**Hand-over after the visit to the telemetry range crew**

They track test vehicles from open ground and want a portable two-axis antenna turntable in a radome, on a telescopic tripod. Today they aim by hand and lose the signal. We expect 40 sets a year.

**Their antenna:** a flat panel, 360 mm square, 24 mm thick and up to 5 kg. Its centre of gravity lies up to 30 mm in front of its mounting face. It fixes with four M5 screws on a 100 mm square and two 4 mm dowels. Its cable leaves the middle of the back.

**Motion:** endless turning in azimuth, and 0 to 90° in elevation. Both axes need 30°/s, 10°/s² and positioning within 0.05°. The antenna must not drop when power fails.

**Site:**
- 24 V DC, 50 W. Power, antenna signal and the site's stop button share one 18-core cable; commands come by network cable.
- Lifting the radome must also stop the drives.
- It must find true north itself within 0.2°, beside steel vehicles.

**Weather:** IP65, -40 to +55 °C, wind force 8. Take that as 110 N sideways on the radome at antenna height, with gusts at 1.4 times the wind speed.

**Handling:**
- 25 kg complete with tripod, without their antenna.
- No more than 1600 mm high when lowered; the antenna must then rise by at least 650 mm.
- The turntable, off its tripod, must pass a 900 mm van door.
- Setting up may need a mallet but no other tool.

**Money:** works cost of €15,000 a set, with all tooling paid off by the first year's sets.

**Who makes it:** we are a small precision-machinery builder. We have the usual machining, sheet-metal, welding and assembly shop, and outside suppliers for castings, mouldings, printed parts, rubber, springs, coatings and electronics.

The designer's answer:

**1. What the antenna and the wind ask**

The panel's face stands 70 mm from the elevation axis, so its weight can act at 100 mm: 5 × 9.81 × 0.1 = 4.9 N m. Acceleration adds little at 10°/s². Unbalance therefore sizes the elevation drive.

Wind sizes the stand. With a 28.4 kg estimate for the set without its stakes, plus 5 kg of payload, the weight is 328 N. Lowered, the feet stand on a 614 mm radius, so the tipping edge is 307 mm from the centre and the set resists 101 N m. The wind gives 110 × 1.15 = 127 N m. It tips, so it must be held down.

**2. Guys instead of a huge footprint**

Raised, a gust gives 110 × 1.4² × 1.9 = 410 N m. Feet alone would have to stand about 2.5 m out. Three guys on eye bolts in the base do the job with 3 m cords and driven stakes. The price is dependence on the ground, which the check takes up.

**3. Legs with two sliding stages**

At a 40° lean, 650 mm of rise needs 849 mm of travel along the leg. One stage of that travel, with the same end fittings and overlap, would lengthen the 885 mm leg to about 1134 mm and put the lowered radome at 1641 mm, over the limit. Two stages of 600 and 380 mm give 980 × cos 40° = 751 mm.

Each leg has two 26 mm side tubes, a 30 mm centre tube sliding between them and a 25 mm tube inside that. A hand lever closes the lower block on the centre tube. Twisting the inner tube swells a rubber expander. Still-air load is about 328 / 3 / cos 40° = 143 N a leg, and a gust brings the lee leg to an estimated 455 N; both locks are estimated to hold about 1000 N. Both depend on how hard a hand tightens them, and a slip drops the set, so a 6 mm pin with a spring bow goes through each drawn-out tube, and the leg is let down on it before its lock is closed. The centre tube is drawn right out or not at all, and has one hole; the inner tube has twelve, 30 mm apart, to suit the ground. In a gust the pin presses on the centre tube's wall with 455 / (2 × 1.2 × 6) = 32 N/mm², where about 240 would make it yield. At a hole the inner tube keeps two thirds of its bending strength.

A welded Y of tube, held by three ball lock pins, fixes the leg angle. Below the blocks a drawn-out leg is unbraced, so the pads have rubber soles and peg holes. Paving takes no pegs, and elsewhere the guys need all three stakes of the set. The soles alone would need a grip of tan 40° = 0.84, too much when wet or icy. So on any ground three 4 mm cords with sliders tie the feet of the drawn-out legs together, looped through the pads' peg holes. In a gust a foot pushes out with 455 × sin 40° = 292 N, which puts 292 / (2 × cos 30°) = 169 N on each cord. As the cords stretch, the foot slides and the leg bends; the stress at the inner tube's holes has still to be worked out. Pins and foot cords travel in a bag; the model, which stands lowered, has the holes for them.

**4. A thin deck on radial ribs**

A 6 mm deck plate would weigh 5.8 kg. The 2 mm deck weighs 1.9 kg and is carried by a 324 mm drum and six radial members. These also work for their living: three take the guys, two hold the booms and one is the connector box.

**5. North from two satellite antennas, 2 m apart**

A magnetic compass fails beside steel vehicles. Two satellite antennas give a heading from their line. A 7 mm sideways error is 0.2° over 2004 mm, but 0.62° over the 650 mm or so that two such antennas could stand apart inside the radome. So two booms plug into the base, and each slides in by 325 mm.

**6. Drives that leave the centre free**

Endless azimuth needs a slip ring on the centre line, so the motor stands beside it and drives a hollow spindle by toothed belt. One crossed roller bearing, 60 × 90 × 13 mm, takes thrust and tilt in little height.

| | Azimuth | Elevation |
|---|---|---|
| Ratio | 50 × 72/18 = 200 | 70 × 72/24 = 210 |
| Torque at 0.064 N m and 0.7 efficiency | 9.0 N m | 9.4 N m |
| Needed | friction, little unbalance | 4.9 N m plus cradle and friction |
| Motor speed at 30°/s | 1000 rpm | 1050 rpm |
| Reducer torque at 18 N m peak | 4.5 of 6 N m | 6 of 12 N m |

The elevation reducer alone would give 0.064 × 70 × 0.7 = 3.1 N m, which is too little; hence its belt stage. Azimuth has torque to spare, but one motor type and one driver board then serve both axes. At peak a belt pulls 18 / 0.0573 = 314 N; the reducers are bought for 400 N radial, which leaves little for the belt's preload. That preload has to be worked out before release, and the peak torque cut if the sum exceeds 400 N.

A spring-applied brake of 0.12 N m holds 25 N m at the elevation axis through the gearing. A 17-bit encoder sits on each axis itself, so gear and belt play lie inside the control loop; its step is 0.0027°.

**7. A yoke that clears the panel**

The panel's lower edge is lowest at elevation 0, where it hangs 180 mm below the axis. The axis stands 232 mm above the yoke plate, which leaves room for a driver board there. Two 10 mm arms carry the cradle. Two ball bearings locate the driven side; the other side floats. Limit switches trip 2° beyond the range, and buffers stand at 5°.

**8. A moulded radome with a metal rim**

Hand-laid glass fibre would be stiffer, but costs lay-up hours on every set. Rotomoulded polyethylene needs one plain mould and little labour, so the cost aim picks it. Its wall is soft. Thirty-six rivets therefore fix the rim to a rolled aluminium hoop, and the latches pull on that hoop.

The hoop stands on six metal keepers, which set the foam seal's squeeze at 3.0 of 9.5 mm. At a quarter's squeeze the foam pushes back with π × 733 × 10 mm² × 25 kPa = 576 N, and here with somewhat more; six latches pull 960 N. A gust's tilt takes about 110 × 1.4² × 0.32 / 0.325 = 212 N of that, which leaves 748 N for the foam; its push at 3.0 mm has to be measured. Two membrane vents let the radome breathe, and valves drain the base.

**9. Stock material wherever a tool would not pay**

Each €4,000 of tooling adds €100 to each of 40 sets. So the structure is milled, turned, sawn or laser-cut, mostly from aluminium. The boom collars and plugs, which have awkward small shapes, are sintered in PA12.

**10. Stopping without software**

The stop loop runs through the site's button and a magnetic switch on the deck. Each latch backing carries a magnet, so the radome fits any way round. Opening the loop cuts both drives and drops the brake.

**Cables**
- Supply and network sockets lead to the controller in the connector box.
- An 18-way slip ring with a coaxial joint carries power, stop loop, data and antenna signal to the yoke.
- The antenna's cable passes through the hollow idle trunnion.
- A coiled lead inside each boom follows its slide.

**Making**
- Milled: tripod head, leg blocks, base, ribs, yoke, cradle.
- Turned: pedestal, spindle, bearing housings, trunnions, leg fittings.
- Laser-cut: deck, hatch cover, latch backings, gaskets.
- Rolled from angle: radome hoop and the deck's rim ring.
- Sawn and bonded: leg and boom tubes.
- Bought: motors, reducers, brake, encoders, bearings, belts, slip ring, heading receiver, latches.

**Assembly and service**
1. Bond the legs, bolt them to the head and pin the spreader.
2. Build drum, ribs and deck, and bolt them to the bottom plate.
3. Fit encoder, spindle and bearing to the pedestal, then the slip ring from below, and screw the pedestal in.
4. Add azimuth drive, belt and boards.
5. Fit yoke, cradle, bearings, then the elevation drive, whose belt comes off sideways. Changing the azimuth belt means lifting the yoke off.
6. Lay cables, fit the seal and latch on the radome.
7. On site, pin the drawn-out legs and tie their feet together, plug in the booms and tie the guys.

**Check against the brief**

The model that follows still lacks the weight saving and an azimuth bearing seat that suits the cold, which hold up its release. Raised without its pins or its foot cords, or at any height without its guys, the set can fall.
- Panel's size, fixing and cable: met; within the range its lower edge stays at least 52 mm above the yoke plate.
- Payload, ranges and speed: met on paper, with 9.4 N m against 4.9 N m plus cradle and friction.
- Acceleration: to be tested with the supply current capped.
- Positioning within 0.05°: to be tested, also in wind. The encoders don't see the stand lean, and 0.05° is only 1.7 mm at 1.9 m. The lean has to be calculated, and the legs stiffened or the aim corrected from the receiver's inclinometer.
- Antenna held without power: met, 25 against 4.9 N m.
- Stop by button and by lifting the radome: to be tested; one hard-wired loop serves both.
- North within 0.2°: to be tested. The radome hides the sky up to about 35° on one side of each satellite antenna. The receiver's error and the booms' play and bending in wind must be summed against the 7 mm.
- 50 W: met by a cap; to be tested in steady running. Short peaks would reach 4 A, or 96 W, so the controller lowers both drives' torque to keep the supply current within 2.0 A, or 2.0 × 24 = 48 W. That may slow the starts and weaken the hold when gusts shake the stand. In steady running the motors give 0.064 × (105 + 110) = 14 W, the brake takes 4 W and the electronics 7 W, which leaves 23 W for losses.
- IP65 and -40 to +55 °C: to be tested, once the azimuth bearing's fit is changed. The soft radome's creep and shrinkage are the risk; they bring the latches closer to their dead point, and a safety catch backs them. From 20 to -40 °C the pedestal shrinks about 90 × 60 × 0.000012 = 0.06 mm more than the azimuth bearing, which is more than its H7 seat's play; the seat or the bearing's clearance must change. The heat of 48 W and full sun under the radome also needs a sum.
- Force 8: to be tested, with guys only. A gust pulls an estimated 260 N on a cord. Soft ground is easily taken for firm, and there a 200 mm stake would hold perhaps 110 N. So the stakes are 500 mm long: soft ground of 25 kPa bears on their upper 170 mm with about 9 × 0.025 × 10 × 170 = 380 N. A gust bends them to 260 × 84 / 98 = 223 N/mm², and their steel yields at 355. They have still to be pull-tested. In softer ground yet, and on paving, each cord needs 80 kg of ballast or a fixed anchor. On ice that ballast can slide, so only a fixed anchor will do. The set has neither, so the buyer must be asked to provide them.
- 25 kg: missed, at an estimated 29.4 kg with pins, foot cords and stakes. To save 4.4 kg, a narrower radome and deck and carbon-fibre leg tubes have to be worked out, at the cost of money and of room for the boards; any rest is a question for the buyer.
- Lowered height: met, 1450.5 mm. Rise: met, 751 mm.
- Van door: met, 792 mm over the latches with the booms off.
- Setting up with only a mallet: met where stakes or ballast hold the guys; a fixed anchor may need more.
- €15,000, with tooling paid off in the first year: not costed, which must be done before release. The single radome mould, stock material and shared motor type serve it.

design.py (build123d, millimetres) builds the pieces and their assembly, and ends with product, the parts list, where each made piece names the folder of its shop programs. Its other words: bodies: what moves as one, the first standing still; joins: how the copies of a body hold; joints: a tree, each at 0 in the pose drawn; stops: copies that meet at the end of a range; couples: gears, screws, belts and cables; followers: pushed along until they touch; springs: their two ends; cables: drawn only; order: each copy with the way it comes from, and how far; show: about six seconds of the product at work; bends: pressed aside as the other moves; digs: goes into the ground; carries: the load of its use; yearly: how many are made in a year; spec: the ratings, loads, sizes and flows of such a product; drives: what moves each axis; tools: tool points with their payload; unit: two parts of one bought reducer or screw. Part 1 of 4:

FILE: design.py
"""Portable two-axis antenna turntable in a radome, on a telescopic tripod."""

from functools import cache
from math import acos, asin, atan2, cos, degrees, pi, radians, sin, sqrt, tan

from build123d import *


# ---------------------------------------------------------------- threads and fits
PITCH = {2: 0.4, 3: 0.5, 4: 0.7, 5: 0.8, 6: 1, 6.35: 0.706, 8: 1.25, 10: 1.5, 12: 1.5, 32: 1.5}
CLEAR = {2: 2.4, 3: 3.4, 4: 4.5, 5: 5.5, 6: 6.6, 8: 9}
SLIP, WIDE_SLIP = 0.04, 0.12  # a spigot is this much under its bore, up to 50 across and over
BOND = 0.1  # play between two machined faces that are bonded or slide
TUBE_SEAT, TUBE_SLIDE, TUBE_INSIDE = 0.2, 0.3, 0.4  # play of a drawn tube in a bonded or slit seat, in a rigid guide, and of what goes into its bore
LEAD = 0.3  # lead-in of milled bores; turned pieces have twice as much
CLAMP_GAP = 0.3  # left under whatever clamps a bearing's ring, so that it bears on that ring alone
DOWEL, M6_COUNTERBORE, CLINCH_HOLE = 4, 11, 4.2

# ---------------------------------------------------------------- tripod
TRIPOD_H = 750
LEG_ANGLES = (15, 135, 255)
LEAN = 40  # of a leg from the vertical
FOOT_R, BALL_Z, BALL_D = 614, 30, 24
LEG_L = 885  # from ball to hinge; the stations below count up the leg from the ball
HINGE_R, HINGE_Z = FOOT_R - LEG_L * sin(radians(LEAN)), BALL_Z + LEG_L * cos(radians(LEAN))
HINGE_D, EAR_R, EAR_T, LUG_W = 8.1, 14, 11.9, 44
YOKE_W = LUG_W + 2 * BOND + 2 * EAR_T
LUG_DOWEL_X, LUG_DOWEL_Y, LUG_SLOT = 8, 16, (DOWEL + 1.5, DOWEL + SLIP)  # two dowels keep a lug from turning; the second lies in a slot of the head
HEAD_D, HEAD_T = 180, 12
HEAD_POCKET_H, HEAD_POCKET_D, HEAD_POCKET_R, HEAD_SPIGOT_BORE = 9, 40, 44, 26
HEAD_SPIGOT, HEAD_SPIGOT_H, HEAD_CONE = 40, 9, 4  # the cone enters first, and the spigot has centred the turntable before the dowel is met
HEAD_DOWEL_R, HEAD_DOWEL_H, HEAD_SLOT_L, HEAD_SLOT_LEAD = 64, 3, 6, 1.2
HEAD_SCREW_R, HEAD_SCREW_L, HEAD_SCREW_THREAD, LUG_SCREW_Y, LUG_SCREW_SUNK = 78, 20, 9, 12, 6.5  # the wings turn clear of the hinges
INSERT_D, INSERT_L, INSERT_THREAD, INSERT_SUNK, INSERT_BOSS = 12, 11.5, 10, 0.2, 24  # steel takes the screws that are worked at every set-up
TUBE_PITCH, SIDE_D, SIDE_WALL = 40, 26, 1
CENTRE_D, CENTRE_WALL = 30, 1.2
INNER_D, INNER_WALL = 25, 1.5  # the third stage
BLOCK_H, BLOCK_T, BLOCK_FLOOR, YOKE_BORE = 35, 36, 5, 28
S_BLOCK, S_SLIDER = 66, 795
SLIDER_RELIEF = 0.5  # the slider's guides are this much longer outward, as acetal shrinks more than aluminium in frost
S_YOKE = S_SLIDER + BLOCK_H
S_COLLAR, COLLAR_D, COLLAR_H = 27, 40, 5
COLLAR_SHANK_L, BUSH_FLANGE, BUSH_L = 20, 1.5, 50
UPPER_TRAVEL, LOWER_TRAVEL = 600, 380  # together they raise the head from 750 to 1500
LOCK_HOLE, LOCK_DROP, LOCK_STEP, LOCK_STEPS = 6.2, 5, 30, 12  # for 6 mm tube pins, so far below the block or the bush; the inner tube has a hole at every step
GUIDE_L, PLUG_L, PLUG_FLANGE, SPRING_PIN = 40, 10, 2, 4
EXPANDER_D, EXPANDER_L, EXPANDER_NUT_D, EXPANDER_NUT_T, EXPANDER_CONE, SLIP_WASHER_T = 28, 20, 24, 1.5, (9, 14, 8), 2  # the rubber drags 0.2 a side when slack
INNER_L = BUSH_FLANGE + BUSH_L + LOWER_TRAVEL + GUIDE_L
S_INNER, S_SIDE = S_COLLAR + COLLAR_H, S_BLOCK + BLOCK_FLOOR
S_CENTRE, S_PLUG = S_INNER + BUSH_FLANGE, S_INNER + INNER_L
CENTRE_L, SIDE_L = S_YOKE - BLOCK_FLOOR - S_CENTRE, S_YOKE + YOKE_BORE - S_SIDE
S_STOP_PIN, S_SLIDER_PIN = S_BLOCK + BLOCK_H + UPPER_TRAVEL + SPRING_PIN / 2, S_SLIDER + 15
LOBE_R, BLOCK_BACK, BLOCK_CORNER = 17, 13, 4.5
HUMP_X, HUMP_W, HUMP_FOOT_W, HUMP_BLEND = 25, 28, 54, 12
BLOCK_SCREW_X, SLIT, FLEX_W, FLEX_T = -25, 2, 9, 3  # the clamp is on the block's inner side, and bends at a thin place in the hump
CLAMP_LEVER_L, CLAMP_LEVER_THREAD = 30, 10  # the clamp's lever lies along the fork, behind the block
FORK_X, FORK_Z, FORK_R, FORK_W = -45, 11, 8, 32  # the spreader's pin in the lower block
FORK_ROOT_X, FORK_FLOOR_X, FORK_PLAY = -22, -30.5, 2  # the fork closes with the clamp, and must stay clear of the coated spreader
SPREADER_D, SPREADER_WALL, SPREADER_TAIL, SPREADER_PIN = 20, 2, 9, 6.2
SPREADER_R = FOOT_R - (S_BLOCK + FORK_Z) * sin(radians(LEAN)) + FORK_X * cos(radians(LEAN))
SPREADER_Z = BALL_Z + (S_BLOCK + FORK_Z) * cos(radians(LEAN)) + FORK_X * sin(radians(LEAN))
PAD_D, PAD_T, PAD_RECESS, PAD_HOLE_R, PEG_D = 90, 12, 6, 33, 10.5  # the holes take the cords that tie the feet of drawn-out legs together, or 10 mm stakes
PAD_RIM, SOLE_T, SEAT_TOP = 6, 2, 20.5
CONE_H, CONE_D, CONE_TOP_D, CONE_MOUTH, CONE_SCREW_R = 26, 52, 44, 23, 18.5
NECK_D, STUD_THREAD_L, SEAT_DRILL, SEAT_ANGLE = 10, 16, 16, 118
FOOT_SWIVEL, CONE_NOTCH_W, CONE_NOTCH_Z = 20, 14, 30.5  # degrees each way from level; a notch takes the neck on the side that the leg leans to

# ---------------------------------------------------------------- base
FLOOR_T, FLOOR_WEB, FLOOR_HUB_R = 12, 2.5, 70
DRUM_D, DRUM_WALL, DRUM_BOLT_R, DRUM_BOLTS, BOSS_R = 324, 4.5, 142, 8, 8.5
DRUM_FLAT, DRUM_INNER_FLAT = 161, 157
DRUM_FIXTURE_HOLE = 4.2  # through each boss, for the M4 screws that hold the drum on the mill
DRUM_Z, DECK_Z, DECK_D, DECK_T, DECK_BORE = TRIPOD_H + FLOOR_T, 828, 743, 2, 264
DECK_TOP = DECK_Z + DECK_T
DECK_CHAMFER = 0.5
GASKET_T, GASKET_GAP = 1, 0.8  # flat gaskets and sealing washers, free and squeezed
CORD, CORD_GROOVE_W, CORD_GROOVE_H, FLOOR_RING = 2, 2.5, 1.6, 316  # the O-ring, squeezed 20%, and its bore
DRUM_H = DECK_Z - DRUM_Z
RIB_Z, RIB_T, RIB_END, RIB_SCREW_Z = 781, 18, 308, (791, 819)
GUY_ANGLES, BOOM_ANGLES = (90, 210, 330), (30, 150)
GUY_RIB_SCREWS, BOOM_RIB_SCREWS, EYE_Z = (231, 296), (231, 354), 800
BOX_W, BOX_FRONT, BOX_WALL, BOX_PANEL, BOX_FLOOR, BOX_POST = 124, -335, 3, 9, 2, 11
BOX_H = DECK_Z - RIB_Z
BOX_SCREWS = [(s * x, y) for s in (-1, 1) for x, y in ((56, -329), (56, -244), (56, -159))]
SOCKET_X, SOCKET_Z, SOCKET_BORE, SOCKET_FLANGE, SOCKET_HOLES = 30, 805, 24, 36, 28
HANDLE_ANGLES = (55, 125, 235, 305)
HANDLE_R, HANDLE_PITCH, HANDLE_H = 283, 104, 36
VENT_D, VENTS_AT = 32, ((-240, -50), (-240, 10))  # 268 litres cooled 15 K in two minutes draw 6.5 l/min, at 0.25 kPa
EARTH_AT, TOOTHED_T = (-95, -215), 0.6
ADAPTER_R, ADAPTER_ANGLES = 265, (19, 161)  # beside the boom ribs, with 34 mm free round each plug
DRAIN_R, BOX_DRAIN_Y, DRAIN_HOLE, DRAIN_PITCH, DRAIN_FLAP = 120, -295, 3, 4.5, 15
RIM_RING_D, RIM_RING_H, RIM_RING_W, RIM_RING_T, RIM_SCREW_R = 698, 20, 12, 1.5, BOOM_RIB_SCREWS[1]

# ---------------------------------------------------------------- radome
RADOME_D, RADOME_TOP, SHOULDER_R = 750, TRIPOD_H + 700.5, 120
HOOP_H, HOOP_T = 10, 1.5
HOOP_PLAY, HOOP_LEAD = 1, 1  # on the rim ring, the same in heat and cold, and the lead-in of both
HOOP_BORE = RIM_RING_D + 2 * HOOP_PLAY
RADOME_WALL, RADOME_MOUTH = 2.5, HOOP_BORE + 1
RIM_R = 6  # the wall turns in to a flange, rounded for the mould
SEAL_T, SEAL_W = 9.5, 10  # foam of 3/8 inch, squeezed 32% when the skirt stands on the keepers
RADOME_Z = DECK_Z + HOOP_H + GASKET_GAP
TAPE_BORE, TAPE_W = 706, 15
RIVET_D, RIVET_HOLE, RIVET_R, RIVET_STEP = 4, 4.2, 357, 12  # degrees apart; each holds 280 N of the flange's shrinkage at -40 C
RIVET_GRIP = HOOP_T + GASKET_GAP + RADOME_WALL
LATCH_ANGLES = range(0, 360, 60)
LATCH_BASE_Z, LATCH_BASE_H = 11, 62
LATCH_W, LATCH_SHEET, LATCH_TOP = 30, 1.5, 90  # heights above the deck
LATCH_STUD_Z, LATCH_STUD_L = (32, 60), 12
LEVER_PIVOT, LEVER_FACE, BAIL_PIVOT, BAIL_HOOK, BAIL_W, BAIL_WIRE = (10, 18), 16, (6.5, 37), (8, -12.5), 40, 2.5
BAIL_SPRING_D, BAIL_SPRING_L = 6, 28
CATCH_PIVOT, CATCH_W, CATCH_BARB, CATCH_SLOT = (4.5, 43), 8, 1.5, (10, 7.5)
KEEPER_GAP, KEEPER_SLOPE, KEEPER_GROOVE_R, KEEPER_GROOVE_X = 2 * HOOP_PLAY, 5, 2.6, BAIL_HOOK[0] + GASKET_GAP
KEEPER_W, KEEPER_TAIL, KEEPER_NOSE, KEEPER_H = 22, -28, 14, 12.5
KEEPER_SCREW_X, KEEPER_SCREW_Y = RIM_SCREW_R - RADOME_D / 2, 5
BACKING_W, BACKING_TOP, BACKING_FOOT, BACKING_T, BACKING_BEND, BACKING_RIVET_Y = 32, 68, 21, 2, 4, 10  # the bend clears the moulding's corner
ROUGH = 0.2  # the moulding's inside, which no mould forms, has high spots
BACKING_X, BACKING_Z = -RADOME_WALL - 0.45, RADOME_Z + RADOME_WALL + ROUGH - DECK_TOP  # its heel: the edges lie on the hollow wall, and the foot on the flange
MAGNET_L, MAGNET_H, MAGNET_T = 10, 6, 4  # one on each backing, so that the radome fits any way round
GUARD, GUARD_H, GUARD_HOLES, GUARD_R, GUARD_ANGLE = (14, 40), 10, 32, 339, LATCH_ANGLES[4]  # the radome's switch, 6 mm from a magnet

# ---------------------------------------------------------------- booms and guys
ANTENNA_SPAN = 2004
ANTENNA_R = round(ANTENNA_SPAN / 2 / cos(radians(BOOM_ANGLES[0])))
BOOM_Z, BOOM_W, BOOM_INNER_W, BOOM_WALL, BOOM_CORNER = 804, 25, 20, 1.5, 2
BOOM_SOCKET_W, BOOM_SOCKET_Z, BOOM_STEP, BOOM_SOCKET_END, BOOM_BORE = 32, 784, 364, 412, BOOM_W + TUBE_SLIDE
CHANNEL_R, SOCKET_LEAD, SOCKET_DROP, SOCKET_PIN_R = 3, 1.5, 0.4, (372, 400)
CHANNEL_W = BOOM_W + 2 * (CHANNEL_R - BOOM_CORNER) * (1 - cos(radians(45)))  # the tube's upper corners wedge in the channel's at 45 degrees
NOTCH_Z, NOTCH_W, NOTCH_L = 7, 4.6, 10  # off centre, so that the boom goes home only with its antenna up
BOOM_FROM, BOOM_JOINT, BOOM_END = 312, 762, 1138
BOOM_COLLAR_BACK, BOOM_COLLAR_FRONT, BOOM_SLIDER_L, BOOM_SHANK_L = 17, 20, 50, 35
SOCKET_LOCK_R, COLLAR_LOCK_X, COLLAR_CLAMP_AT, COLLAR_LUG_W = 383, 11, (12, 23), 18
GNSS_Z, GNSS_D, GNSS_FLANGE_T, GNSS_SCREW_R = 20, 90, 5, 39  # the flange stands so high above the boom's axis
GNSS_H, GNSS_DOME_D, GNSS_DRAFT, GNSS_SHOULDER_R = 29, 65, 4, 9
GNSS_GLAND_D, GNSS_GLAND_L, GNSS_HOLES, GNSS_THREAD = 10, 10, 32, 6
MOUNT_L, MOUNT_W, MOUNT_T, MOUNT_STEM_L, MOUNT_STEM_W, MOUNT_CORNER = 32, 40, 6, 13, 24, 4.2
MOUNT_SHANK_L, MOUNT_SCREW_X, MOUNT_LEAD_Z, MOUNT_SCREW_HEAD = 34, -27, 1.5, 7  # the screw's head stops the boom on its collar
BOOM_TRAVEL = BOOM_END + MOUNT_SCREW_X - MOUNT_SCREW_HEAD / 2 - BOOM_JOINT - BOOM_COLLAR_FRONT
BOOM_PLUG_L, BOOM_LEAD_Z, GRIP_L, GRIP_FLANGE = 12, -3, 8, 1.5
COAX_D, COIL_R, COIL_TURNS = 2, 9.5, 16  # the lead's coil is 385 long with the boom out; pushed in, it has 59 and needs 45
COIL_FROM, COIL_TO = BOOM_FROM + BOOM_PLUG_L + GRIP_FLANGE, BOOM_JOINT - BOOM_SLIDER_L - GRIP_FLANGE
STAKE_R, STAKE_L, STAKE_D, STAKE_HEAD_D, STAKE_HEAD_H, STAKE_POINT = 742, 500, 10, 18, 6, 18
HOOK_T, HOOK_Z, HOOK_EYE = 4, 480, (13, -8)

# ---------------------------------------------------------------- azimuth axis
PEDESTAL_H, PEDESTAL_D, PEDESTAL_BORE, PEDESTAL_TOP_D, PEDESTAL_FOOT_D, PEDESTAL_FOOT_T = 110, 90, 82, 110, 136, 6
PEDESTAL_SPIGOT, PEDESTAL_SCREW_R, PEDESTAL_BOSS_H, WEB_Z, WEB_T, WEB_BORE = 96, 61, 19, 58, 6, 22
PORT_D, PORTS = 22, [(a, 28) for a in (0, 90, 180, 270)] + [(a, 77) for a in (0, 180)]
ROLLER_BORE, ROLLER_D, ROLLER_W, ROLLER_SUNK = 60, 90, 13, 2  # crossed roller bearing RB6013, on h5 and in H7
DRIVE_PLATE_Z, DRIVE_PLATE_T, DRIVE_PLATE_BORE, DRIVE_PLATE_W, CLAMP_SCREW_R = DRUM_Z + PEDESTAL_H, 6, 80, 52, 49.5
SPINDLE_Z = DRIVE_PLATE_Z - ROLLER_SUNK
SPINDLE_HEAD_D, SPINDLE_HEAD_H, SPINDLE_SPIGOT, SPINDLE_SHOULDER, SPINDLE_BORE, SPINDLE_TAIL = 78, 14, 44, 68, 14, 48
SPINDLE_SCREW_R, RETAINER_T, RETAINER_SCREW_R, DOG_W, DOG_H = 30, 5, 21, 3, 4
DOG_SLOT_W, DOG_SLOT_H, DOG_LEAD = DOG_W + 2 * BOND, DOG_H + 1, 1
AZ_LIGHTENING, EL_LIGHTENING, END_SCREW_DEPTH = 11, 32, 12
PULLEY_Z, PULLEY_HUB_H = SPINDLE_Z + SPINDLE_HEAD_H, 20
BELT_PITCH, BELT_MARGIN, BELT_BACK, PITCH_LINE = 5, 1, 1.7, 0.57  # HTD 5M
GROOVE_W, GROOVE_DEPTH, GROOVE_FLANK, TOOTH_TIP_R = 3.2, 2.16, 6, 0.5  # HTD 5M: a round root, flanks that open by so many degrees, and rounded tips
AZ_TEETH, AZ_BELT, AZ_BELT_W, AZ_REDUCTION = (18, 72), 450, 9, 50  # each belt pulls 157 N at the rated torque and 314 N at the peak
EL_TEETH, EL_BELT, EL_BELT_W, EL_REDUCTION = (24, 72), 500, 15, 70
AZ_PULLEY_W, EL_PULLEY_W = AZ_BELT_W + 2 * BELT_MARGIN, EL_BELT_W + 2 * BELT_MARGIN
MOTOR_W, MOTOR_L, MOTOR_HOLES, MOTOR_PILOT, MOTOR_SHAFT, MOTOR_FLAT = 42, 50, 31, 22, 5, 2  # NEMA 17 face
BRAKE_D, BRAKE_L, BRAKE_SCREW_R = 36, 20, 14
REDUCER_W, REDUCER_L, REDUCER_HOLES, REDUCER_PILOT, REDUCER_SHAFT, REDUCER_SHAFT_L = 44, 50, 34, 26, 10, 30
ANGLE_REDUCER_L, TENSION = 72, 4  # the slots that tension the belts are this much longer than wide
PINION_Z, PINION_KEY_Z, PINION_SCREW_Z = 11, 20, 8  # the first two above the reducer's face, the last above the pinion's own
KEY_L, KEYSEAT, KEYWAY = 16, {3: 1.8, 5: 3}, {3: 1.4, 5: 2.3}  # DIN 6885 A: the depths in shaft and hub for each width
ENCODER_D, ENCODER_FLANGE, ENCODER_SCREW_R, ENCODER_H, ENCODER_HUB_D, ENCODER_SCREW_Z = 46, 62, 27, 14, 30, 18
ENCODER_PILOT, ENCODER_PILOT_H, ENCODER_BODY_Z, ENCODER_LEAF = 32, 1.5, 4.5, 0.4
SLIP_RING_D, SLIP_RING_L, SLIP_RING_SCREW_R, FLANGE_T = 28, 40, 19, 3

# ---------------------------------------------------------------- yoke and elevation axis
YOKE_Z, YOKE_T, YOKE_X = PULLEY_Z + PULLEY_HUB_H, 14, 123
AXIS_Z, ARM_R, ARM_T = 1150, 46, 10
ARM_L = AXIS_Z - YOKE_Z
ARM_SCREWS, ARM_DOWELS, ARM_SLOT = (-37, 0, 37), (-15, 15), (DOWEL + 1.5, DOWEL + SLIP)  # the second dowel lies in a slot, which takes up the scatter of their distance
ARM_WINDOW_W, ARM_WINDOWS = 64, ((48, 47), (102, 47), (163, 40))  # each one's middle above the foot, and its height
SHAFT_D, BALL_RACE_D, BALL_RACE_W, SHOULDER_D = 20, 32, 7, 24  # ball bearing 6804, on k5 and in H7
HOUSING_D, HOUSING_LIP, HOUSING_MOUTH, FLOAT = 40, 2, 28, 3
CAP_Z = HOUSING_LIP + 2 * BALL_RACE_W  # the drive side's bearings end so far from the arm's inner face
HOUSING_L = CAP_Z - CLAMP_GAP
EL_HUB_D, EL_HUB_H, EL_BORE = 23.8, 8, 16
EL_KEY_Z = EL_HUB_H + 6
SADDLE_L, SADDLE_GAP, SADDLE_WALL, SADDLE_TOP, SADDLE_FOOT, SADDLE_HOLES = 46, 62, 4, 6, 5, (81, 30)
SADDLE_H = CAP_Z + EL_HUB_H + EL_PULLEY_W + 1 + PINION_Z - ARM_T
CHEEK_X, CHEEK_T, CHEEK_R, CHEEK_W, CHEEK_SCREWS = 98, 8, 27, 110, (-44, 0, 44)
TRUNNION_X = CHEEK_X + CHEEK_T
TRUNNION_FLANGE_D, TRUNNION_FLANGE_T, DRIVE_FLANGE_T, TRUNNION_SCREW_R, TRUNNION_BORE = 48, 4, 6, 18, 12
FACE_Y, CRADLE_T, CRADLE_H, CRADLE_REBATE, PAYLOAD_HOLES = 70, 8, 130, 1.5, 100
CHEEK_EDGE = FACE_Y - CRADLE_T + CRADLE_REBATE
ELEVATION, OVERRUN = 90, 5  # the range; the buffers stand so many degrees beyond its ends
CAM_T, FINGER_W, FINGER_R, CAM_LOBE_R, CAM_LOBE_AT = 11, 10, 44, 7, 24
BUFFER_R, BUFFER_D, BUFFER_H = 38, 12, 11
BUFFER_ANGLE = ELEVATION / 2 + OVERRUN + degrees(asin((FINGER_W + BUFFER_D) / 2 / BUFFER_R))
SWITCH_ANGLE = 57.5  # each switch trips 2 degrees beyond its end of the range, and is pressed 0.7 further at the buffer
SWITCH_R, SWITCH_Y, SWITCH_T, SWITCH_HOLES = 44, -6, 6.4, 9.5  # where its two holes lie; x points away from the axis
SWITCH_PIVOT, SWITCH_LEVER, SWITCH_FREE, ROLLER_R = (SWITCH_R - 8.8, SWITCH_Y - 8.5), 15, 117, 2.4  # the free lever's heading
SWITCH_PLATE_T, SWITCH_SLOTS, SWITCH_SETTING = 4, (-20, -27), 3  # the slots set the point at which it trips
PANEL_W, PANEL_T = 360, 24

# ---------------------------------------------------------------- electronics
BOARD_T, BOARD_CORNER, BOARD_HOLE, BOARD_MARGIN, PLUG_H = 1.6, 2, 3.2, 4, 7
CONTROLLER, CONTROLLER_Y = (90, 96), -224
CONTROLLER_PORTS = {"supply": (-25, -48), "network": (22, -48), "receiver": (-24, 42), "slip ring": (0, 42), "azimuth": (24, 42), "guard": (-36, 27)}
DRIVER, DRIVER_X, YOKE_DRIVER_X, STANDOFF_H, SPACER_H = (76, 68), 230, 80, 12, 6
DRIVER_PORTS = {"bus": (-38, 0), "motor": (-20, 34), "hall": (0, 34), "brake": (20, 34), "encoder": (-14, -34), "limits": (12, -34)}
RECEIVER, RECEIVER_H, RECEIVER_Y = (92, 60), 20, 265
HATCH, HATCH_Y, HATCH_CORNER = (98, 138), -241, 8  # the deck's opening over the controller and its plugs
COAMING_W, COAMING_H, COVER, COVER_T, COVER_POST_H, COVER_HOLES = 3, 5, (146, 156), 1, 25, (136, 90)  # they keep water from the hatch
CLIP_H = 11  # from a cable clip's base to its eye

UP, DOWN = (Align.CENTER, Align.CENTER, Align.MIN), (Align.CENTER, Align.CENTER, Align.MAX)
CUT = Mode.SUBTRACT


# ================================================================ helpers
def spot(x, y, z, way=(0, 0, 1)):
    """A place on a face; its z axis points out of the work."""
    return Plane((x, y, z), z_dir=way).location


def polar(r, angle):
    return r * cos(radians(angle)), r * sin(radians(angle))


def circle_of(count, r, z=0, start=0, way=(0, 0, 1)):
    return [spot(*polar(r, start + 360 * k / count), z, way) for k in range(count)]


def corners_of(w, h, z=0, way=(0, 0, 1)):
    return [spot(sx * w / 2, sy * h / 2, z, way) for sx, sy in ((1, 1), (-1, 1), (-1, -1), (1, -1))]


def board_holes(size, z=0):
    return corners_of(size[0] - 2 * BOARD_MARGIN, size[1] - 2 * BOARD_MARGIN, z)


def on(frames, places):
    """Every place in every frame."""
    frames, places = ([x] if isinstance(x, Location) else x for x in (frames, places))
    return [frame * place for frame in frames for place in places]


def drill(places, d, depth):
    with Locations(*places):
        Cylinder(d / 2, depth, align=DOWN, mode=CUT)


def bore(places, d, depth):
    """A seat with a lead-in."""
    drill(places, d, depth)
    with Locations(*places):
        Cone(d / 2 - LEAD, d / 2 + LEAD, 2 * LEAD, align=DOWN, mode=CUT)


def tap(places, size, depth):
    """A blind thread, with the tapping drill's run-out below it."""
    drill(places, size, depth)
    drill(places, round(size - PITCH[size], 1), depth + 2 * PITCH[size])


def countersink(places, size):
    """The seat of an ISO 10642 head."""
    with Locations(*places):
        Cone(size / 2, 1.12 * size, 0.62 * size, align=DOWN, mode=CUT)


def half_section(*points):
    """A turned outline of (r, z) points; a third number chamfers that corner."""
    outline = []
    for before, here, after in zip(points[-1:] + points[:-1], points, points[1:] + points[:1]):
        corner = Vector(here[:2])
        outline += [corner + (Vector(other[:2]) - corner).normalized() * here[2] for other in (before, after)] if len(here) > 2 else [corner]
    return Face(Wire.make_polygon([(p.X, 0, p.Y) for p in outline]))


def turn(*points, mode=Mode.ADD):
    revolve(half_section(*points), Axis.Z, mode=mode)


def corners(sketch, where):
    """The sketch's sharp corners for which where(x, y) holds."""
    sharp = []
    for vertex in sketch.vertices():
        here = Vector(vertex)
        ways = [e.tangent_at(t) for e in sketch.edges() for t in (0, 1) if (e.position_at(t) - here).length < 1e-4]
        if len(ways) == 2 and ways[0].cross(ways[1]).length > 0.2 and where(here.X, here.Y):
            sharp.append(vertex)
    return sharp


def pitch_d(teeth):
    return teeth * BELT_PITCH / pi


def tip_r(teeth):
    return pitch_d(teeth) / 2 - PITCH_LINE


def centres(teeth, belt):
    """The distance of two pulleys that a stock belt gives."""
    small, large = map(pitch_d, teeth)
    free = belt - pi * (small + large) / 2
    return round((free + sqrt(free**2 - 2 * (large - small) ** 2)) / 4, 1)


AZ_CENTRES, EL_CENTRES = centres(AZ_TEETH, AZ_BELT), centres(EL_TEETH, EL_BELT)
C = 2 * LEAD


def toothed(teeth):
    """An HTD pulley's outline; the first gap lies on +x."""
    tip, root, step = tip_r(teeth), GROOVE_W / 2, 360 / teeth
    centre, along, across = Vector(tip - GROOVE_DEPTH + root, 0), Vector(polar(1, GROOVE_FLANK)), Vector(polar(1, GROOVE_FLANK + 90))
    beside = centre + across * (root + TOOTH_TIP_R)
    flank = along * (sqrt((tip - TOOTH_TIP_R) ** 2 - beside.dot(across) ** 2) - beside.dot(along))
    left = [centre + across * root, centre + across * root + flank, (beside + flank).normalized() * tip]
    right = [Vector(p.X, -p.Y) for p in left]
    with BuildLine(mode=Mode.PRIVATE) as pitch:
        ThreePointArc(right[0], (tip - GROOVE_DEPTH, 0), left[0])
        for (low, high, land), sense in ((left, 1), (right, -1)):
            Line(low, high)
            RadiusArc(high, land, -sense * TOOTH_TIP_R)
        RadiusArc(left[2], right[2].rotate(Axis.Z, step), -tip)
    return Face(Wire([edge.rotate(Axis.Z, k * step) for k in range(teeth) for edge in pitch.edges()]))


def wrapped(large, small, distance):
    """The outline round two circles; the small one lies on +y."""
    slope = degrees(asin((large - small) / distance))
    (ax, ay), (bx, by) = polar(large, slope), polar(small, slope)
    with BuildSketch(mode=Mode.PRIVATE) as outline:
        with BuildLine():
            ThreePointArc((-ax, ay), (0, -large), (ax, ay))
            Line((ax, ay), (bx, distance + by))
            ThreePointArc((bx, distance + by), (0, distance + small), (-bx, distance + by))
            Line((-bx, distance + by), (-ax, ay))
        make_face()
    return outline.sketch


def tube(d, wall, length):
    with BuildPart() as piece:
        Cylinder(d / 2, length, align=UP)
        Cylinder(d / 2 - wall, length, align=UP, mode=CUT)
    return piece.part


def square_tube(width, length):
    with BuildPart() as piece:
        with BuildSketch(Plane.YZ):
            RectangleRounded(width, width, BOOM_CORNER)
            RectangleRounded(width - 2 * BOOM_WALL, width - 2 * BOOM_WALL, BOOM_CORNER - BOOM_WALL, mode=CUT)
        extrude(amount=length)
    return piece.part


# ================================================================ hole patterns that two pieces share
BELOW = (0, 0, -1)
HEAD_SCREW_ANGLE = LEG_ANGLES[0] + 60
HEAD_SCREWS = circle_of(3, HEAD_SCREW_R, start=HEAD_SCREW_ANGLE, way=BELOW)
HEAD_DOWEL = Rot(0, 0, LEG_ANGLES[0]) * Pos(HEAD_DOWEL_R, 0, 0)
LUG_SCREWS = [spot(0, y, 0) for y in (-LUG_SCREW_Y, LUG_SCREW_Y)]
LUG_DOWELS = [spot(LUG_DOWEL_X, y, 0) for y in (-LUG_DOWEL_Y, LUG_DOWEL_Y)]
LUG_SEATS = [Rot(0, 0, a) * Pos(HINGE_R, 0, 0) for a in LEG_ANGLES]
DRUM_SCREWS = circle_of(DRUM_BOLTS, DRUM_BOLT_R, start=180 / DRUM_BOLTS)
PEDESTAL_SCREWS = circle_of(6, PEDESTAL_SCREW_R, start=45)
PORT_FACES = [Rot(0, 0, a) * spot(PEDESTAL_D / 2, 0, z, (1, 0, 0)) for a, z in PORTS]
CLAMP_SCREWS = circle_of(6, CLAMP_SCREW_R)
SPINDLE_SCREWS, SPINDLE_DOWEL = circle_of(6, SPINDLE_SCREW_R), spot(0, SPINDLE_SCREW_R, 0)
RETAINER_SCREWS = circle_of(4, RETAINER_SCREW_R, start=45, way=BELOW)
ENCODER_SCREWS = circle_of(4, ENCODER_SCREW_R, start=45)
SLIP_RING_SCREWS = circle_of(3, SLIP_RING_SCREW_R, start=90, way=BELOW)
REDUCER_SCREWS, MOTOR_SCREWS = corners_of(REDUCER_HOLES, REDUCER_HOLES), corners_of(MOTOR_HOLES, MOTOR_HOLES, way=BELOW)
BRAKE_SCREWS = circle_of(2, BRAKE_SCREW_R, start=90, way=BELOW)
TRUNNION_SCREWS, TRUNNION_DOWEL = circle_of(4, TRUNNION_SCREW_R, start=45), spot(TRUNNION_SCREW_R, 0, 0)
CONE_SCREWS = circle_of(3, CONE_SCREW_R, start=60, way=BELOW)
PEG_HOLES = circle_of(4, PAD_HOLE_R, PAD_T, 45)
GNSS_SCREWS = circle_of(2, GNSS_HOLES / 2, start=90, way=BELOW)
PAYLOAD_SCREWS = corners_of(PAYLOAD_HOLES, PAYLOAD_HOLES)
SOCKET_FACES = [Plane((x, BOX_FRONT, SOCKET_Z - RIB_Z), (1, 0, 0), (0, -1, 0)).location for x in (-SOCKET_X, SOCKET_X)]
SOCKET_SCREWS = corners_of(SOCKET_HOLES, SOCKET_HOLES)
HANDLE_SEATS = [Rot(0, 0, a) * Pos(HANDLE_R, 0, 0) for a in HANDLE_ANGLES]
HANDLE_SCREWS = [spot(0, y, 0) for y in (-HANDLE_PITCH / 2, HANDLE_PITCH / 2)]
RIB_TOP_SCREWS = [spot(*polar(r, a), 0) for angles, radii in ((GUY_ANGLES, GUY_RIB_SCREWS), (BOOM_ANGLES, BOOM_RIB_SCREWS)) for a in angles for r in radii]
RIB_END_SCREWS = [Rot(0, 0, a) * spot(DRUM_INNER_FLAT, 0, z, (-1, 0, 0)) for a in GUY_ANGLES + BOOM_ANGLES for z in RIB_SCREW_Z]
LATCH_SEATS = [Rot(0, 0, a) * Pos(RADOME_D / 2, 0, 0) for a in LATCH_ANGLES]
LATCH_STUDS = [spot(0, 0, z, (1, 0, 0)) for z in LATCH_STUD_Z]
KEEPER_HOLES = [spot(KEEPER_SCREW_X, y, 0) for y in (-KEEPER_SCREW_Y, KEEPER_SCREW_Y)]
KEEPER_SCREWS, RIM_RIB_SCREWS = on(LATCH_SEATS, KEEPER_HOLES), [spot(*polar(RIM_SCREW_R, a), 0) for a in BOOM_ANGLES]
BACKING_HOLES = [spot(RIVET_R - RADOME_D / 2, y, 0, BELOW) for y in (-BACKING_RIVET_Y, BACKING_RIVET_Y)]
BACKING_RIVETS, HOOP_RIVETS = on(LATCH_SEATS, BACKING_HOLES), [spot(*polar(RIVET_R, a), 0, BELOW) for a in range(0, 360, RIVET_STEP) if a not in LATCH_ANGLES]
RIVETS = BACKING_RIVETS + HOOP_RIVETS
GUARD_SEAT, GUARD_SCREWS = Rot(0, 0, GUARD_ANGLE) * Pos(GUARD_R, 0, 0), [spot(0, y, 0) for y in (-GUARD_HOLES / 2, GUARD_HOLES / 2)]
ADAPTERS, VENTS = [spot(*polar(ADAPTER_R, a), 0) for a in ADAPTER_ANGLES], [spot(*p, 0) for p in VENTS_AT]
FLOOR_DRAINS, BOX_DRAIN = circle_of(DRUM_BOLTS, DRAIN_R, way=BELOW), spot(0, BOX_DRAIN_Y, 0, BELOW)
DRAIN_HOLES = [spot(k * DRAIN_PITCH, 0, 0) for k in (-1, 0, 1)]  # the middle one holds the valve's stem
COVER_POSTS = on(Pos(0, HATCH_Y, 0), corners_of(*COVER_HOLES))
DECK_STANDOFFS = on(Pos(DRIVER_X, 0, 0), board_holes(DRIVER)) + on(Pos(0, RECEIVER_Y, 0), board_holes(RECEIVER)) + on(GUARD_SEAT, GUARD_SCREWS)
BUFFER_SEATS = [spot(*polar(BUFFER_R, 90 + side * BUFFER_ANGLE), 0, BELOW) for side in (-1, 1)]
SWITCH_SEATS = [Rot(0, 0, 270 + side * SWITCH_ANGLE) * Rot(90 - 90 * side, 0, 0) for side in (-1, 1)]  # the first switch is turned over
SWITCH_HOLE_YS = (SWITCH_Y - SWITCH_HOLES / 2, SWITCH_Y + SWITCH_HOLES / 2)
SWITCH_SCREWS, SWITCH_PLATE_SCREWS = ([spot(*tuple((seat * Pos(SWITCH_R, y, 0)).position), BELOW) for seat in SWITCH_SEATS for y in ys] for ys in (SWITCH_HOLE_YS, SWITCH_SLOTS))


def lifted(places, z):
    return on(Pos(0, 0, z), places)


def raised(places, height):
    """Each place moved out along its own axis."""
    return on(places, Pos(0, 0, height))


def flipped(places):
    return on(places, Rot(180, 0, 0))


# ================================================================ tripod
@cache
def make_tripod_head():
    """Each wing screw's thread drops into a counterbore when it is undone, and a short thread below that keeps it captive."""
    spigot = (HEAD_SPIGOT - WIDE_SLIP) / 2
    with BuildPart() as head:
        Cylinder(HEAD_D / 2, HEAD_T, align=UP)
        with BuildSketch(Plane.XY.offset(HEAD_T)) as pockets:
            Circle(HEAD_D / 2 - 4)
            Circle(FLOOR_HUB_R, mode=CUT)
            with PolarLocations(HEAD_D / 2, 6, LEG_ANGLES[0]):
                Rectangle(HEAD_D / 2, 5, mode=CUT)
            with PolarLocations(HEAD_SCREW_R, 3, HEAD_SCREW_ANGLE):
                Rectangle(INSERT_BOSS, INSERT_BOSS, mode=CUT)
            fillet(pockets.vertices(), 5.5)
            with PolarLocations(HEAD_POCKET_R, 3, HEAD_SCREW_ANGLE):
                Circle(HEAD_POCKET_D / 2)
        extrude(amount=-HEAD_POCKET_H, mode=CUT)
        turn((0, HEAD_T), (spigot, HEAD_T), (spigot, HEAD_T + HEAD_SPIGOT_H, HEAD_CONE), (0, HEAD_T + HEAD_SPIGOT_H))
        drill([spot(0, 0, HEAD_T + HEAD_SPIGOT_H)], HEAD_SPIGOT_BORE, HEAD_SPIGOT_H + HEAD_POCKET_H)
        drill(HEAD_SCREWS, 8, HEAD_T)
        drill(lifted(flipped(HEAD_SCREWS), HEAD_T), CLEAR[8], HEAD_SCREW_THREAD)
        drill(lifted(on(LUG_SEATS, LUG_SCREWS), HEAD_T), CLEAR[6], HEAD_T)
        drill(lifted(on(LUG_SEATS, LUG_SCREWS), HEAD_T), M6_COUNTERBORE, LUG_SCREW_SUNK)
        drill(lifted(on(LUG_SEATS, LUG_DOWELS[0]) + [HEAD_DOWEL], HEAD_T), DOWEL, HEAD_T)
        with BuildSketch(*on(LUG_SEATS, LUG_DOWELS[1])):
            SlotOverall(*LUG_SLOT, rotation=90)
        extrude(amount=HEAD_T, mode=CUT)
    return head.part


@cache
def make_hinge_lug():
    """Origin on the hinge."""
    top = TRIPOD_H - HEAD_T - HINGE_Z
    with BuildPart() as lug:
        with BuildSketch(Plane.XZ):
            Circle(EAR_R)
            Rectangle(2 * EAR_R, top, align=(Align.CENTER, Align.MIN))
            Circle(HINGE_D / 2, mode=CUT)
        extrude(amount=LUG_W / 2, both=True)
        tap(lifted(LUG_SCREWS, top), 6, 13)
        drill(lifted(LUG_DOWELS, top), DOWEL, 9)
    return lug.part


TUBE_SEATS = [spot(0, y, 0) for y in (-TUBE_PITCH, TUBE_PITCH)]


@cache
def make_leg_yoke():
    hinge = LEG_L - S_YOKE
    with BuildPart() as yoke:
        with BuildSketch():
            SlotCenterToCenter(2 * TUBE_PITCH, BLOCK_T, rotation=90)
        extrude(amount=BLOCK_H)
        with BuildSketch(Plane.XZ.offset(YOKE_W / 2), Plane.XZ.offset(EAR_T - YOKE_W / 2)):
            with Locations((0, hinge)):
                Circle(EAR_R)
                Rectangle(2 * EAR_R, hinge - BLOCK_H, align=(Align.CENTER, Align.MAX))
                Circle(HINGE_D / 2, mode=CUT)
        extrude(amount=-EAR_T)
        bore(flipped(TUBE_SEATS), SIDE_D + TUBE_SEAT, YOKE_BORE)
        drill([spot(0, 0, 0, BELOW)], SIDE_D, YOKE_BORE)
        with BuildSketch(Plane.YZ):
            with Locations((0, 13)):
                SlotOverall(48, 13)
        extrude(amount=BLOCK_T / 2, both=True, mode=CUT)
    return yoke.part


@cache
def make_leg_slider():
    """Carries the top of the centre tube down the side tubes."""
    with BuildPart() as slider:
        with BuildSketch():
            SlotCenterToCenter(2 * TUBE_PITCH, BLOCK_T, rotation=90)
        extrude(amount=BLOCK_H)
        for lead, depth, slope in ((0, BLOCK_H, 0), (LEAD, LEAD, 45)):  # the two guides, and their lead-ins
            with BuildSketch():
                with PolarLocations(TUBE_PITCH + SLIDER_RELIEF / 2, 2, 90):
                    SlotCenterToCenter(SLIDER_RELIEF, SIDE_D + TUBE_SLIDE + 2 * lead)
            extrude(amount=depth, taper=slope, mode=CUT)
        bore([spot(0, 0, 0, BELOW)], CENTRE_D + TUBE_SEAT, BLOCK_H - BLOCK_FLOOR)
        drill([spot(BLOCK_T / 2, 0, S_SLIDER_PIN - S_SLIDER, (1, 0, 0))], SPRING_PIN, BLOCK_T)
    return slider.part


BLOCK_NUT, BLOCK_SCREW = (Plane((BLOCK_SCREW_X, side * FORK_W / 2, BLOCK_H / 2), (-1, 0, 0), (0, side, 0)).location for side in (1, -1))


@cache
def make_leg_block():
    """Holds the side tubes, clamps the centre tube and takes the spreader. A lever nut runs on a screw that is locked in the clamp, so no aluminium thread is worked;
    it holds the lee leg in a gust."""
    with BuildPart() as block:
        with BuildSketch() as outline:
            with Locations(*TUBE_SEATS):
                Circle(LOBE_R)
            half = [(HUMP_X, HUMP_W / 2), (LOBE_R, HUMP_FOOT_W / 2), (LOBE_R, TUBE_PITCH), (-BLOCK_BACK, TUBE_PITCH)]
            Polygon(*half, *[(x, -y) for x, y in reversed(half)], align=None)
            Rectangle(FORK_R - FORK_X, FORK_W, align=(Align.MAX, Align.CENTER))
            with Locations((FORK_FLOOR_X, 0)):
                Rectangle(-FORK_X, SPREADER_D + FORK_PLAY, align=(Align.MAX, Align.CENTER), mode=CUT)
            fillet(corners(outline, lambda x, y: FORK_X < x < 0), BLOCK_CORNER)
            fillet(corners(outline, lambda x, y: x > 0), HUMP_BLEND)
        extrude(amount=BLOCK_H)
        with BuildSketch(Plane.XZ):  # the fork tapers to its eye
            with Locations((FORK_ROOT_X, 0)):
                Rectangle(-FORK_X, BLOCK_H, align=(Align.MAX, Align.MIN))
            with BuildLine():
                top, foot = polar(FORK_R, 125), polar(FORK_R, 260)
                Polyline((FORK_X + top[0], FORK_Z + top[1]), (FORK_ROOT_X, BLOCK_H), (FORK_ROOT_X, 0), (FORK_X + foot[0], FORK_Z + foot[1]))
                ThreePointArc((FORK_X + foot[0], FORK_Z + foot[1]), (FORK_X - FORK_R + 0.5, FORK_Z), (FORK_X + top[0], FORK_Z + top[1]))
            make_face(mode=CUT)
        extrude(amount=FORK_W, both=True, mode=CUT)
        bore(lifted(TUBE_SEATS, BLOCK_H), SIDE_D + TUBE_SEAT, BLOCK_H - BLOCK_FLOOR)
        bore([spot(0, 0, BLOCK_H)], CENTRE_D + TUBE_SEAT, BLOCK_H)
        with BuildSketch():
            SlotOverall(HUMP_X - FLEX_T, FLEX_W, align=(Align.MIN, Align.CENTER))
            Rectangle(-FORK_X, SLIT, align=(Align.MAX, Align.CENTER))
        extrude(amount=BLOCK_H, mode=CUT)
        drill([BLOCK_NUT], CLEAR[5], FORK_W / 2)
        drill([BLOCK_SCREW], 5, FORK_W / 2)
        drill([spot(FORK_X, FORK_W / 2, FORK_Z, (0, 1, 0))], SPREADER_PIN, FORK_W)
    return block.part


@cache
def make_side_tube():
    return tube(SIDE_D, SIDE_WALL, SIDE_L)


# The stop pin lies across the leg, where the tube is not bent.
LEG_PINS = [spot(0, BLOCK_T / 2, S_STOP_PIN, (0, 1, 0)), spot(BLOCK_T / 2, 0, S_SLIDER_PIN, (1, 0, 0))]


@cache
def make_centre_tube():
    with BuildPart() as piece:
        add(tube(CENTRE_D, CENTRE_WALL, CENTRE_L))
        drill(lifted(LEG_PINS, -S_CENTRE), SPRING_PIN, BLOCK_T)
        drill([spot(0, CENTRE_D, S_BLOCK + UPPER_TRAVEL - LOCK_DROP - S_CENTRE, (0, 1, 0))], LOCK_HOLE, 2 * CENTRE_D)
    return piece.part


@cache
def make_inner_tube():
    """The twist lock turns it, so its pin may lie any way round under the bush."""
    with BuildPart() as piece:
        add(tube(INNER_D, INNER_WALL, INNER_L))
        drill([spot(0, INNER_D, LOWER_TRAVEL - LOCK_DROP - k * LOCK_STEP, (0, 1, 0)) for k in range(LOCK_STEPS)], LOCK_HOLE, 2 * INNER_D)
    return piece.part


SLEEVE_R, SLEEVE_BORE_R = (CENTRE_D - TUBE_INSIDE) / 2 - CENTRE_WALL, (INNER_D + TUBE_SLIDE) / 2
SHANK_R = (INNER_D - TUBE_INSIDE) / 2 - INNER_WALL


@cache
def make_leg_collar():
    """Bonded into the inner tube's foot. It takes the ball stud, and is the grip by which that tube is drawn out and twisted tight."""
    top = COLLAR_H + COLLAR_SHANK_L
    with BuildPart() as collar:
        turn((4, 0), (COLLAR_D / 2, 0, C), (COLLAR_D / 2, COLLAR_H, C), (SHANK_R, COLLAR_H), (SHANK_R, top, C), (4, top))
    return collar.part


@cache
def make_leg_bush():
    """Bonded into the centre tube's foot; the inner tube slides in it."""
    top = BUSH_FLANGE + BUSH_L
    with BuildPart() as bush:
        turn((SLEEVE_BORE_R, 0, LEAD), (CENTRE_D / 2, 0, LEAD), (CENTRE_D / 2, BUSH_FLANGE), (SLEEVE_R, BUSH_FLANGE), (SLEEVE_R, top, LEAD), (SLEEVE_BORE_R, top, LEAD))
    return bush.part


@cache
def make_guide_ring():
    """Guides the top of the inner tube, and stops it on the bush."""
    inside = (INNER_D + TUBE_SEAT) / 2
    with BuildPart() as guide:
        turn((inside, 0, LEAD), (SLEEVE_R, 0, LEAD), (SLEEVE_R, GUIDE_L, LEAD), (inside, GUIDE_L, LEAD))
    return guide.part


@cache
def make_leg_plug():
    """Bonded into the inner tube's top, with the twist lock's screw locked in it. Twisting the tube draws the expander's nut down and swells its rubber in the centre tube:
    1 N m holds about 1000 N. Origin on the tube's end."""
    with BuildPart() as plug:
        turn((3, -PLUG_L), (SHANK_R, -PLUG_L, C), (SHANK_R, 0), (INNER_D / 2, 0), (INNER_D / 2, PLUG_FLANGE, LEAD), (3, PLUG_FLANGE))
    return plug.part


RELIEF_D, RELIEF_W, TOMMY_D, TOMMY_HOLE = 6.2, 2.5, 3, spot(0, NECK_D / 2, 17, (0, 1, 0))


@cache
def make_ball_stud():
    """Origin in the ball. A tommy bar through its neck screws it into the collar."""
    with BuildPart() as stud:
        Sphere(BALL_D / 2)
        turn((0, 0), (NECK_D / 2, 0), (NECK_D / 2, S_COLLAR), (RELIEF_D / 2, S_COLLAR), (RELIEF_D / 2, S_COLLAR + RELIEF_W),
             (4, S_COLLAR + RELIEF_W), (4, S_COLLAR + STUD_THREAD_L, 0.9), (0, S_COLLAR + STUD_THREAD_L))
        drill(raised([TOMMY_HOLE], 1), TOMMY_D, 2 * NECK_D)
    return stud.part


SEAT_APEX = BALL_Z - BALL_D / 2 / sin(radians(SEAT_ANGLE / 2))
SEAT_MOUTH_R = (SEAT_TOP - SEAT_APEX) * tan(radians(SEAT_ANGLE / 2))

@cache
def make_foot_pad():
    """The ball lies on the flank of a conical seat, which runs out on the boss."""
    boss, recess = (BALL_D + 2 * BOND - SLIP) / 2, PAD_D / 2 - PAD_RIM
    with BuildPart() as pad:
        turn((0, PAD_RECESS), (recess, PAD_RECESS), (recess, SOLE_T, LEAD), (PAD_D / 2, SOLE_T, LEAD), (PAD_D / 2, PAD_T, 1), (boss, PAD_T), (boss, SEAT_TOP, C), (SEAT_MOUTH_R, SEAT_TOP), (0, SEAT_APEX))
        drill(lifted(CONE_SCREWS, PAD_RECESS), CLEAR[4], PAD_T)
        drill(PEG_HOLES, PEG_D, PAD_T)
    return pad.part


@cache
def make_foot_sole():
    """Helps the foot cords to keep the foot from sliding out, so that a drawn-out leg is loaded along its length."""
    return tube(PAD_D - 2 * LEAD, PAD_RIM - 2 * LEAD, SOLE_T)


@cache
def make_foot_cone():
    """Keeps the ball on the pad."""
    r, centre = BALL_D / 2 + BOND, BALL_Z - PAD_T
    with BuildPart() as cone:
        lip = centre + sqrt(r**2 - (CONE_MOUTH / 2) ** 2)
        with BuildSketch(Plane.XZ):
            with BuildLine():
                Polyline((r, centre), (r, C), (r + C, 0), (CONE_D / 2, 0), (CONE_TOP_D / 2, CONE_H), (CONE_TOP_D / 2 - 2, CONE_H), (CONE_MOUTH / 2, lip))
                RadiusArc((CONE_MOUTH / 2, lip), (r, centre), r)
            make_face()
        revolve(axis=Axis.Z)
        with Locations((0, 0, CONE_NOTCH_Z - PAD_T)):
            Box(CONE_D, CONE_NOTCH_W, CONE_H, align=(Align.MAX, Align.CENTER, Align.MIN), mode=CUT)
        tap(CONE_SCREWS, 4, 10)
    return cone.part


@cache
def make_spreader_arm():
    """Three meet in a mitred, welded Y; origin at its middle."""
    with BuildPart() as arm:
        with BuildSketch(Plane.YZ):
            Circle(SPREADER_D / 2)
            Circle(SPREADER_D / 2 - SPREADER_WALL, mode=CUT)
        extrude(amount=SPREADER_R + SPREADER_TAIL)
        with BuildSketch():
            Polygon((0, 0), polar(SPREADER_D, 60), (-SPREADER_D, SPREADER_D), (-SPREADER_D, -SPREADER_D), polar(SPREADER_D, -60), align=None)
        extrude(amount=SPREADER_D, both=True, mode=CUT)
        drill([spot(SPREADER_R, SPREADER_D, 0, (0, 1, 0))], SPREADER_PIN, 2 * SPREADER_D)
    return arm.part


# ================================================================ base
@cache
def drum_room():
    """The inside of the drum, between its eight bolt bosses."""
    with BuildSketch(mode=Mode.PRIVATE) as room:
        Circle(DRUM_D / 2 - DRUM_WALL)
        with Locations(*[Rot(0, 0, a) * Pos(DRUM_INNER_FLAT, 0) for a in GUY_ANGLES + BOOM_ANGLES]):
            Rectangle(10, 40, align=(Align.MIN, Align.CENTER), mode=CUT)
        with PolarLocations(DRUM_BOLT_R + 15, DRUM_BOLTS, 180 / DRUM_BOLTS):
            SlotCenterToCenter(30, 2 * BOSS_R, mode=CUT)
        fillet(corners(room, lambda x, y: True), 8.2)
    return room.sketch


@cache
def make_bottom_plate():
    """An O-ring lies under the drum's wall. The inserts for the tripod's screws are closed, and set in thread sealant."""
    groove = (FLOOR_RING + CORD) / 2
    with BuildPart() as plate:
        Cylinder(DRUM_D / 2, FLOOR_T, align=UP)
        with BuildSketch(Plane.XY.offset(FLOOR_T)) as pockets:
            Circle(groove - 3.5)
            Circle(FLOOR_HUB_R, mode=CUT)
            with PolarLocations(DRUM_BOLT_R + 15, DRUM_BOLTS, 180 / DRUM_BOLTS):
                SlotCenterToCenter(30, 2 * BOSS_R, mode=CUT)
            with PolarLocations(DRUM_BOLT_R - 40, DRUM_BOLTS, 180 / DRUM_BOLTS):
                Rectangle(80, 5, mode=CUT)
            with PolarLocations(HEAD_SCREW_R, 3, HEAD_SCREW_ANGLE):
                Circle(INSERT_BOSS / 2, mode=CUT)
            fillet(corners(pockets, lambda x, y: True), 6.5)
            Circle(PEDESTAL_SPIGOT / 2)
            Circle(HEAD_SPIGOT / 2 + 5, mode=CUT)
        extrude(amount=FLOOR_WEB - FLOOR_T, mode=CUT)
        with BuildSketch(Plane.XY.offset(FLOOR_T)):
            Circle(groove + CORD_GROOVE_W / 2)
            Circle(groove - CORD_GROOVE_W / 2, mode=CUT)
        extrude(amount=-CORD_GROOVE_H, mode=CUT)
        bore([spot(0, 0, 0, BELOW)], HEAD_SPIGOT, HEAD_SPIGOT_H + 0.5)
        drill(lifted(DRUM_SCREWS, FLOOR_T), CLEAR[8], FLOOR_T)
        drill(HEAD_SCREWS, INSERT_D, FLOOR_T)
        for lead, depth, slope in ((0, HEAD_DOWEL_H + 1, 0), (HEAD_SLOT_LEAD, HEAD_SLOT_LEAD, 45)):  # a radial slot for the dowel, and its lead-in
            with BuildSketch(HEAD_DOWEL):
                SlotOverall(HEAD_SLOT_L + 2 * lead, DOWEL + BOND + 2 * lead)
            extrude(amount=depth, taper=slope, mode=CUT)
        drill(on(FLOOR_DRAINS, DRAIN_HOLES), DRAIN_HOLE, FLOOR_WEB)
        tap(lifted(PEDESTAL_SCREWS, FLOOR_T), 5, 7.5)
    return plate.part


@cache
def make_drum():
    room = drum_room()
    with BuildPart() as drum:
        with BuildSketch():
            Circle(DRUM_D / 2)
            with Locations(*[Rot(0, 0, a) * Pos(DRUM_FLAT, 0) for a in GUY_ANGLES + BOOM_ANGLES]):
                Rectangle(10, 40, align=(Align.MIN, Align.CENTER), mode=CUT)
            add(room, mode=CUT)
        extrude(amount=DRUM_H)
        tap(flipped(DRUM_SCREWS), 8, 16)
        tap(lifted(DRUM_SCREWS, DRUM_H), 5, 12)
        drill(lifted(DRUM_SCREWS, DRUM_H), DRUM_FIXTURE_HOLE, DRUM_H)
        drill(lifted(RIB_END_SCREWS, -DRUM_Z), CLEAR[5], 2 * DRUM_WALL)
    return drum.part


@cache
def make_deck():
    """Its top is left unpainted under the earth stud and the screws' heads, which bond the drum, the ribs and the box to it."""
    with BuildPart() as deck:
        with BuildSketch():
            Circle(DECK_D / 2)
            Circle(DECK_BORE / 2, mode=CUT)
            with Locations((0, HATCH_Y)):
                RectangleRounded(*HATCH, HATCH_CORNER, mode=CUT)
        extrude(amount=DECK_T)
        chamfer(deck.edges().filter_by(Plane.XY), DECK_CHAMFER)
        drill(lifted(DRUM_SCREWS + on(HANDLE_SEATS, HANDLE_SCREWS) + [spot(*EARTH_AT, 0)], DECK_T), CLEAR[5], DECK_T)
        drill(lifted(RIB_TOP_SCREWS + KEEPER_SCREWS + [spot(*p, 0) for p in BOX_SCREWS], DECK_T), CLEAR[4], DECK_T)
        drill(lifted(DECK_STANDOFFS + COVER_POSTS, DECK_T), CLINCH_HOLE, DECK_T)  # for M3 clinch standoffs
        drill(lifted(VENTS, DECK_T), VENT_D + 0.5, DECK_T)
        drill(lifted(ADAPTERS, DECK_T), CLEAR[6], DECK_T)
    return deck.part


@cache
def make_hatch_cover():
    """A roof over the controller; the cables leave under its edges."""
    with BuildPart() as cover:
        with BuildSketch():
            RectangleRounded(*COVER, 8)
        extrude(amount=COVER_T)
        drill(corners_of(*COVER_HOLES, COVER_T), CLEAR[3], COVER_T)
    return cover.part


@cache
def make_rim_ring():
    """A rolled angle: it stiffens the deck beside the seal, dams water, and centres the radome's hoop before the skirt reaches the foam."""
    r = RIM_RING_D / 2
    heel = r - RIM_RING_T
    with BuildPart() as rim:
        turn((heel, 0), (heel + RIM_RING_W, 0), (heel + RIM_RING_W, RIM_RING_T), (r, RIM_RING_T), (r, RIM_RING_H, HOOP_LEAD), (heel, RIM_RING_H))
        drill(lifted(KEEPER_SCREWS + RIM_RIB_SCREWS, RIM_RING_T), CLEAR[4], RIM_RING_T)
    return rim.part


RIB_FEET = [spot(DRUM_FLAT, 0, z, (-1, 0, 0)) for z in RIB_SCREW_Z]


@cache
def make_guy_rib():
    """Origin on the turntable's centre line, at the rib's underside."""
    high = DECK_Z - RIB_Z
    with BuildPart() as rib:
        with BuildSketch(Plane.XZ):
            with Locations((DRUM_FLAT, 0)):
                Rectangle(RIB_END - DRUM_FLAT, high, align=(Align.MIN, Align.MIN))
            with Locations((GUY_RIB_SCREWS[0] - 27, high / 2), (GUY_RIB_SCREWS[0] + 27, high / 2)):
                RectangleRounded(42, high - 11, 6.5, mode=CUT)
        extrude(amount=RIB_T / 2, both=True)
        tap(lifted(RIB_FEET, -RIB_Z), 5, 13)
        tap([spot(r, 0, high) for r in GUY_RIB_SCREWS], 4, 10)
        tap([spot(RIB_END, 0, EYE_Z - RIB_Z, (1, 0, 0))], 10, 20)
    return rib.part


BOOM_LOW = BOOM_SOCKET_Z - BOOM_Z
BOOM_RIB_WALL, BOOM_ROOF, BOOM_POCKET_END, SOCKET_FLOOR_Z = 17, 3, BOOM_RIB_SCREWS[0] - 6, -BOOM_W / 2 - SOCKET_DROP
BOOM_STOP = spot(BOOM_FROM + NOTCH_L - SPRING_PIN / 2, BOOM_SOCKET_W / 2, NOTCH_Z, (0, 1, 0))
SOCKET_PINS = [spot(r, BOOM_SOCKET_W / 2, (BOOM_LOW + SOCKET_FLOOR_Z) / 2, (0, 1, 0)) for r in SOCKET_PIN_R]
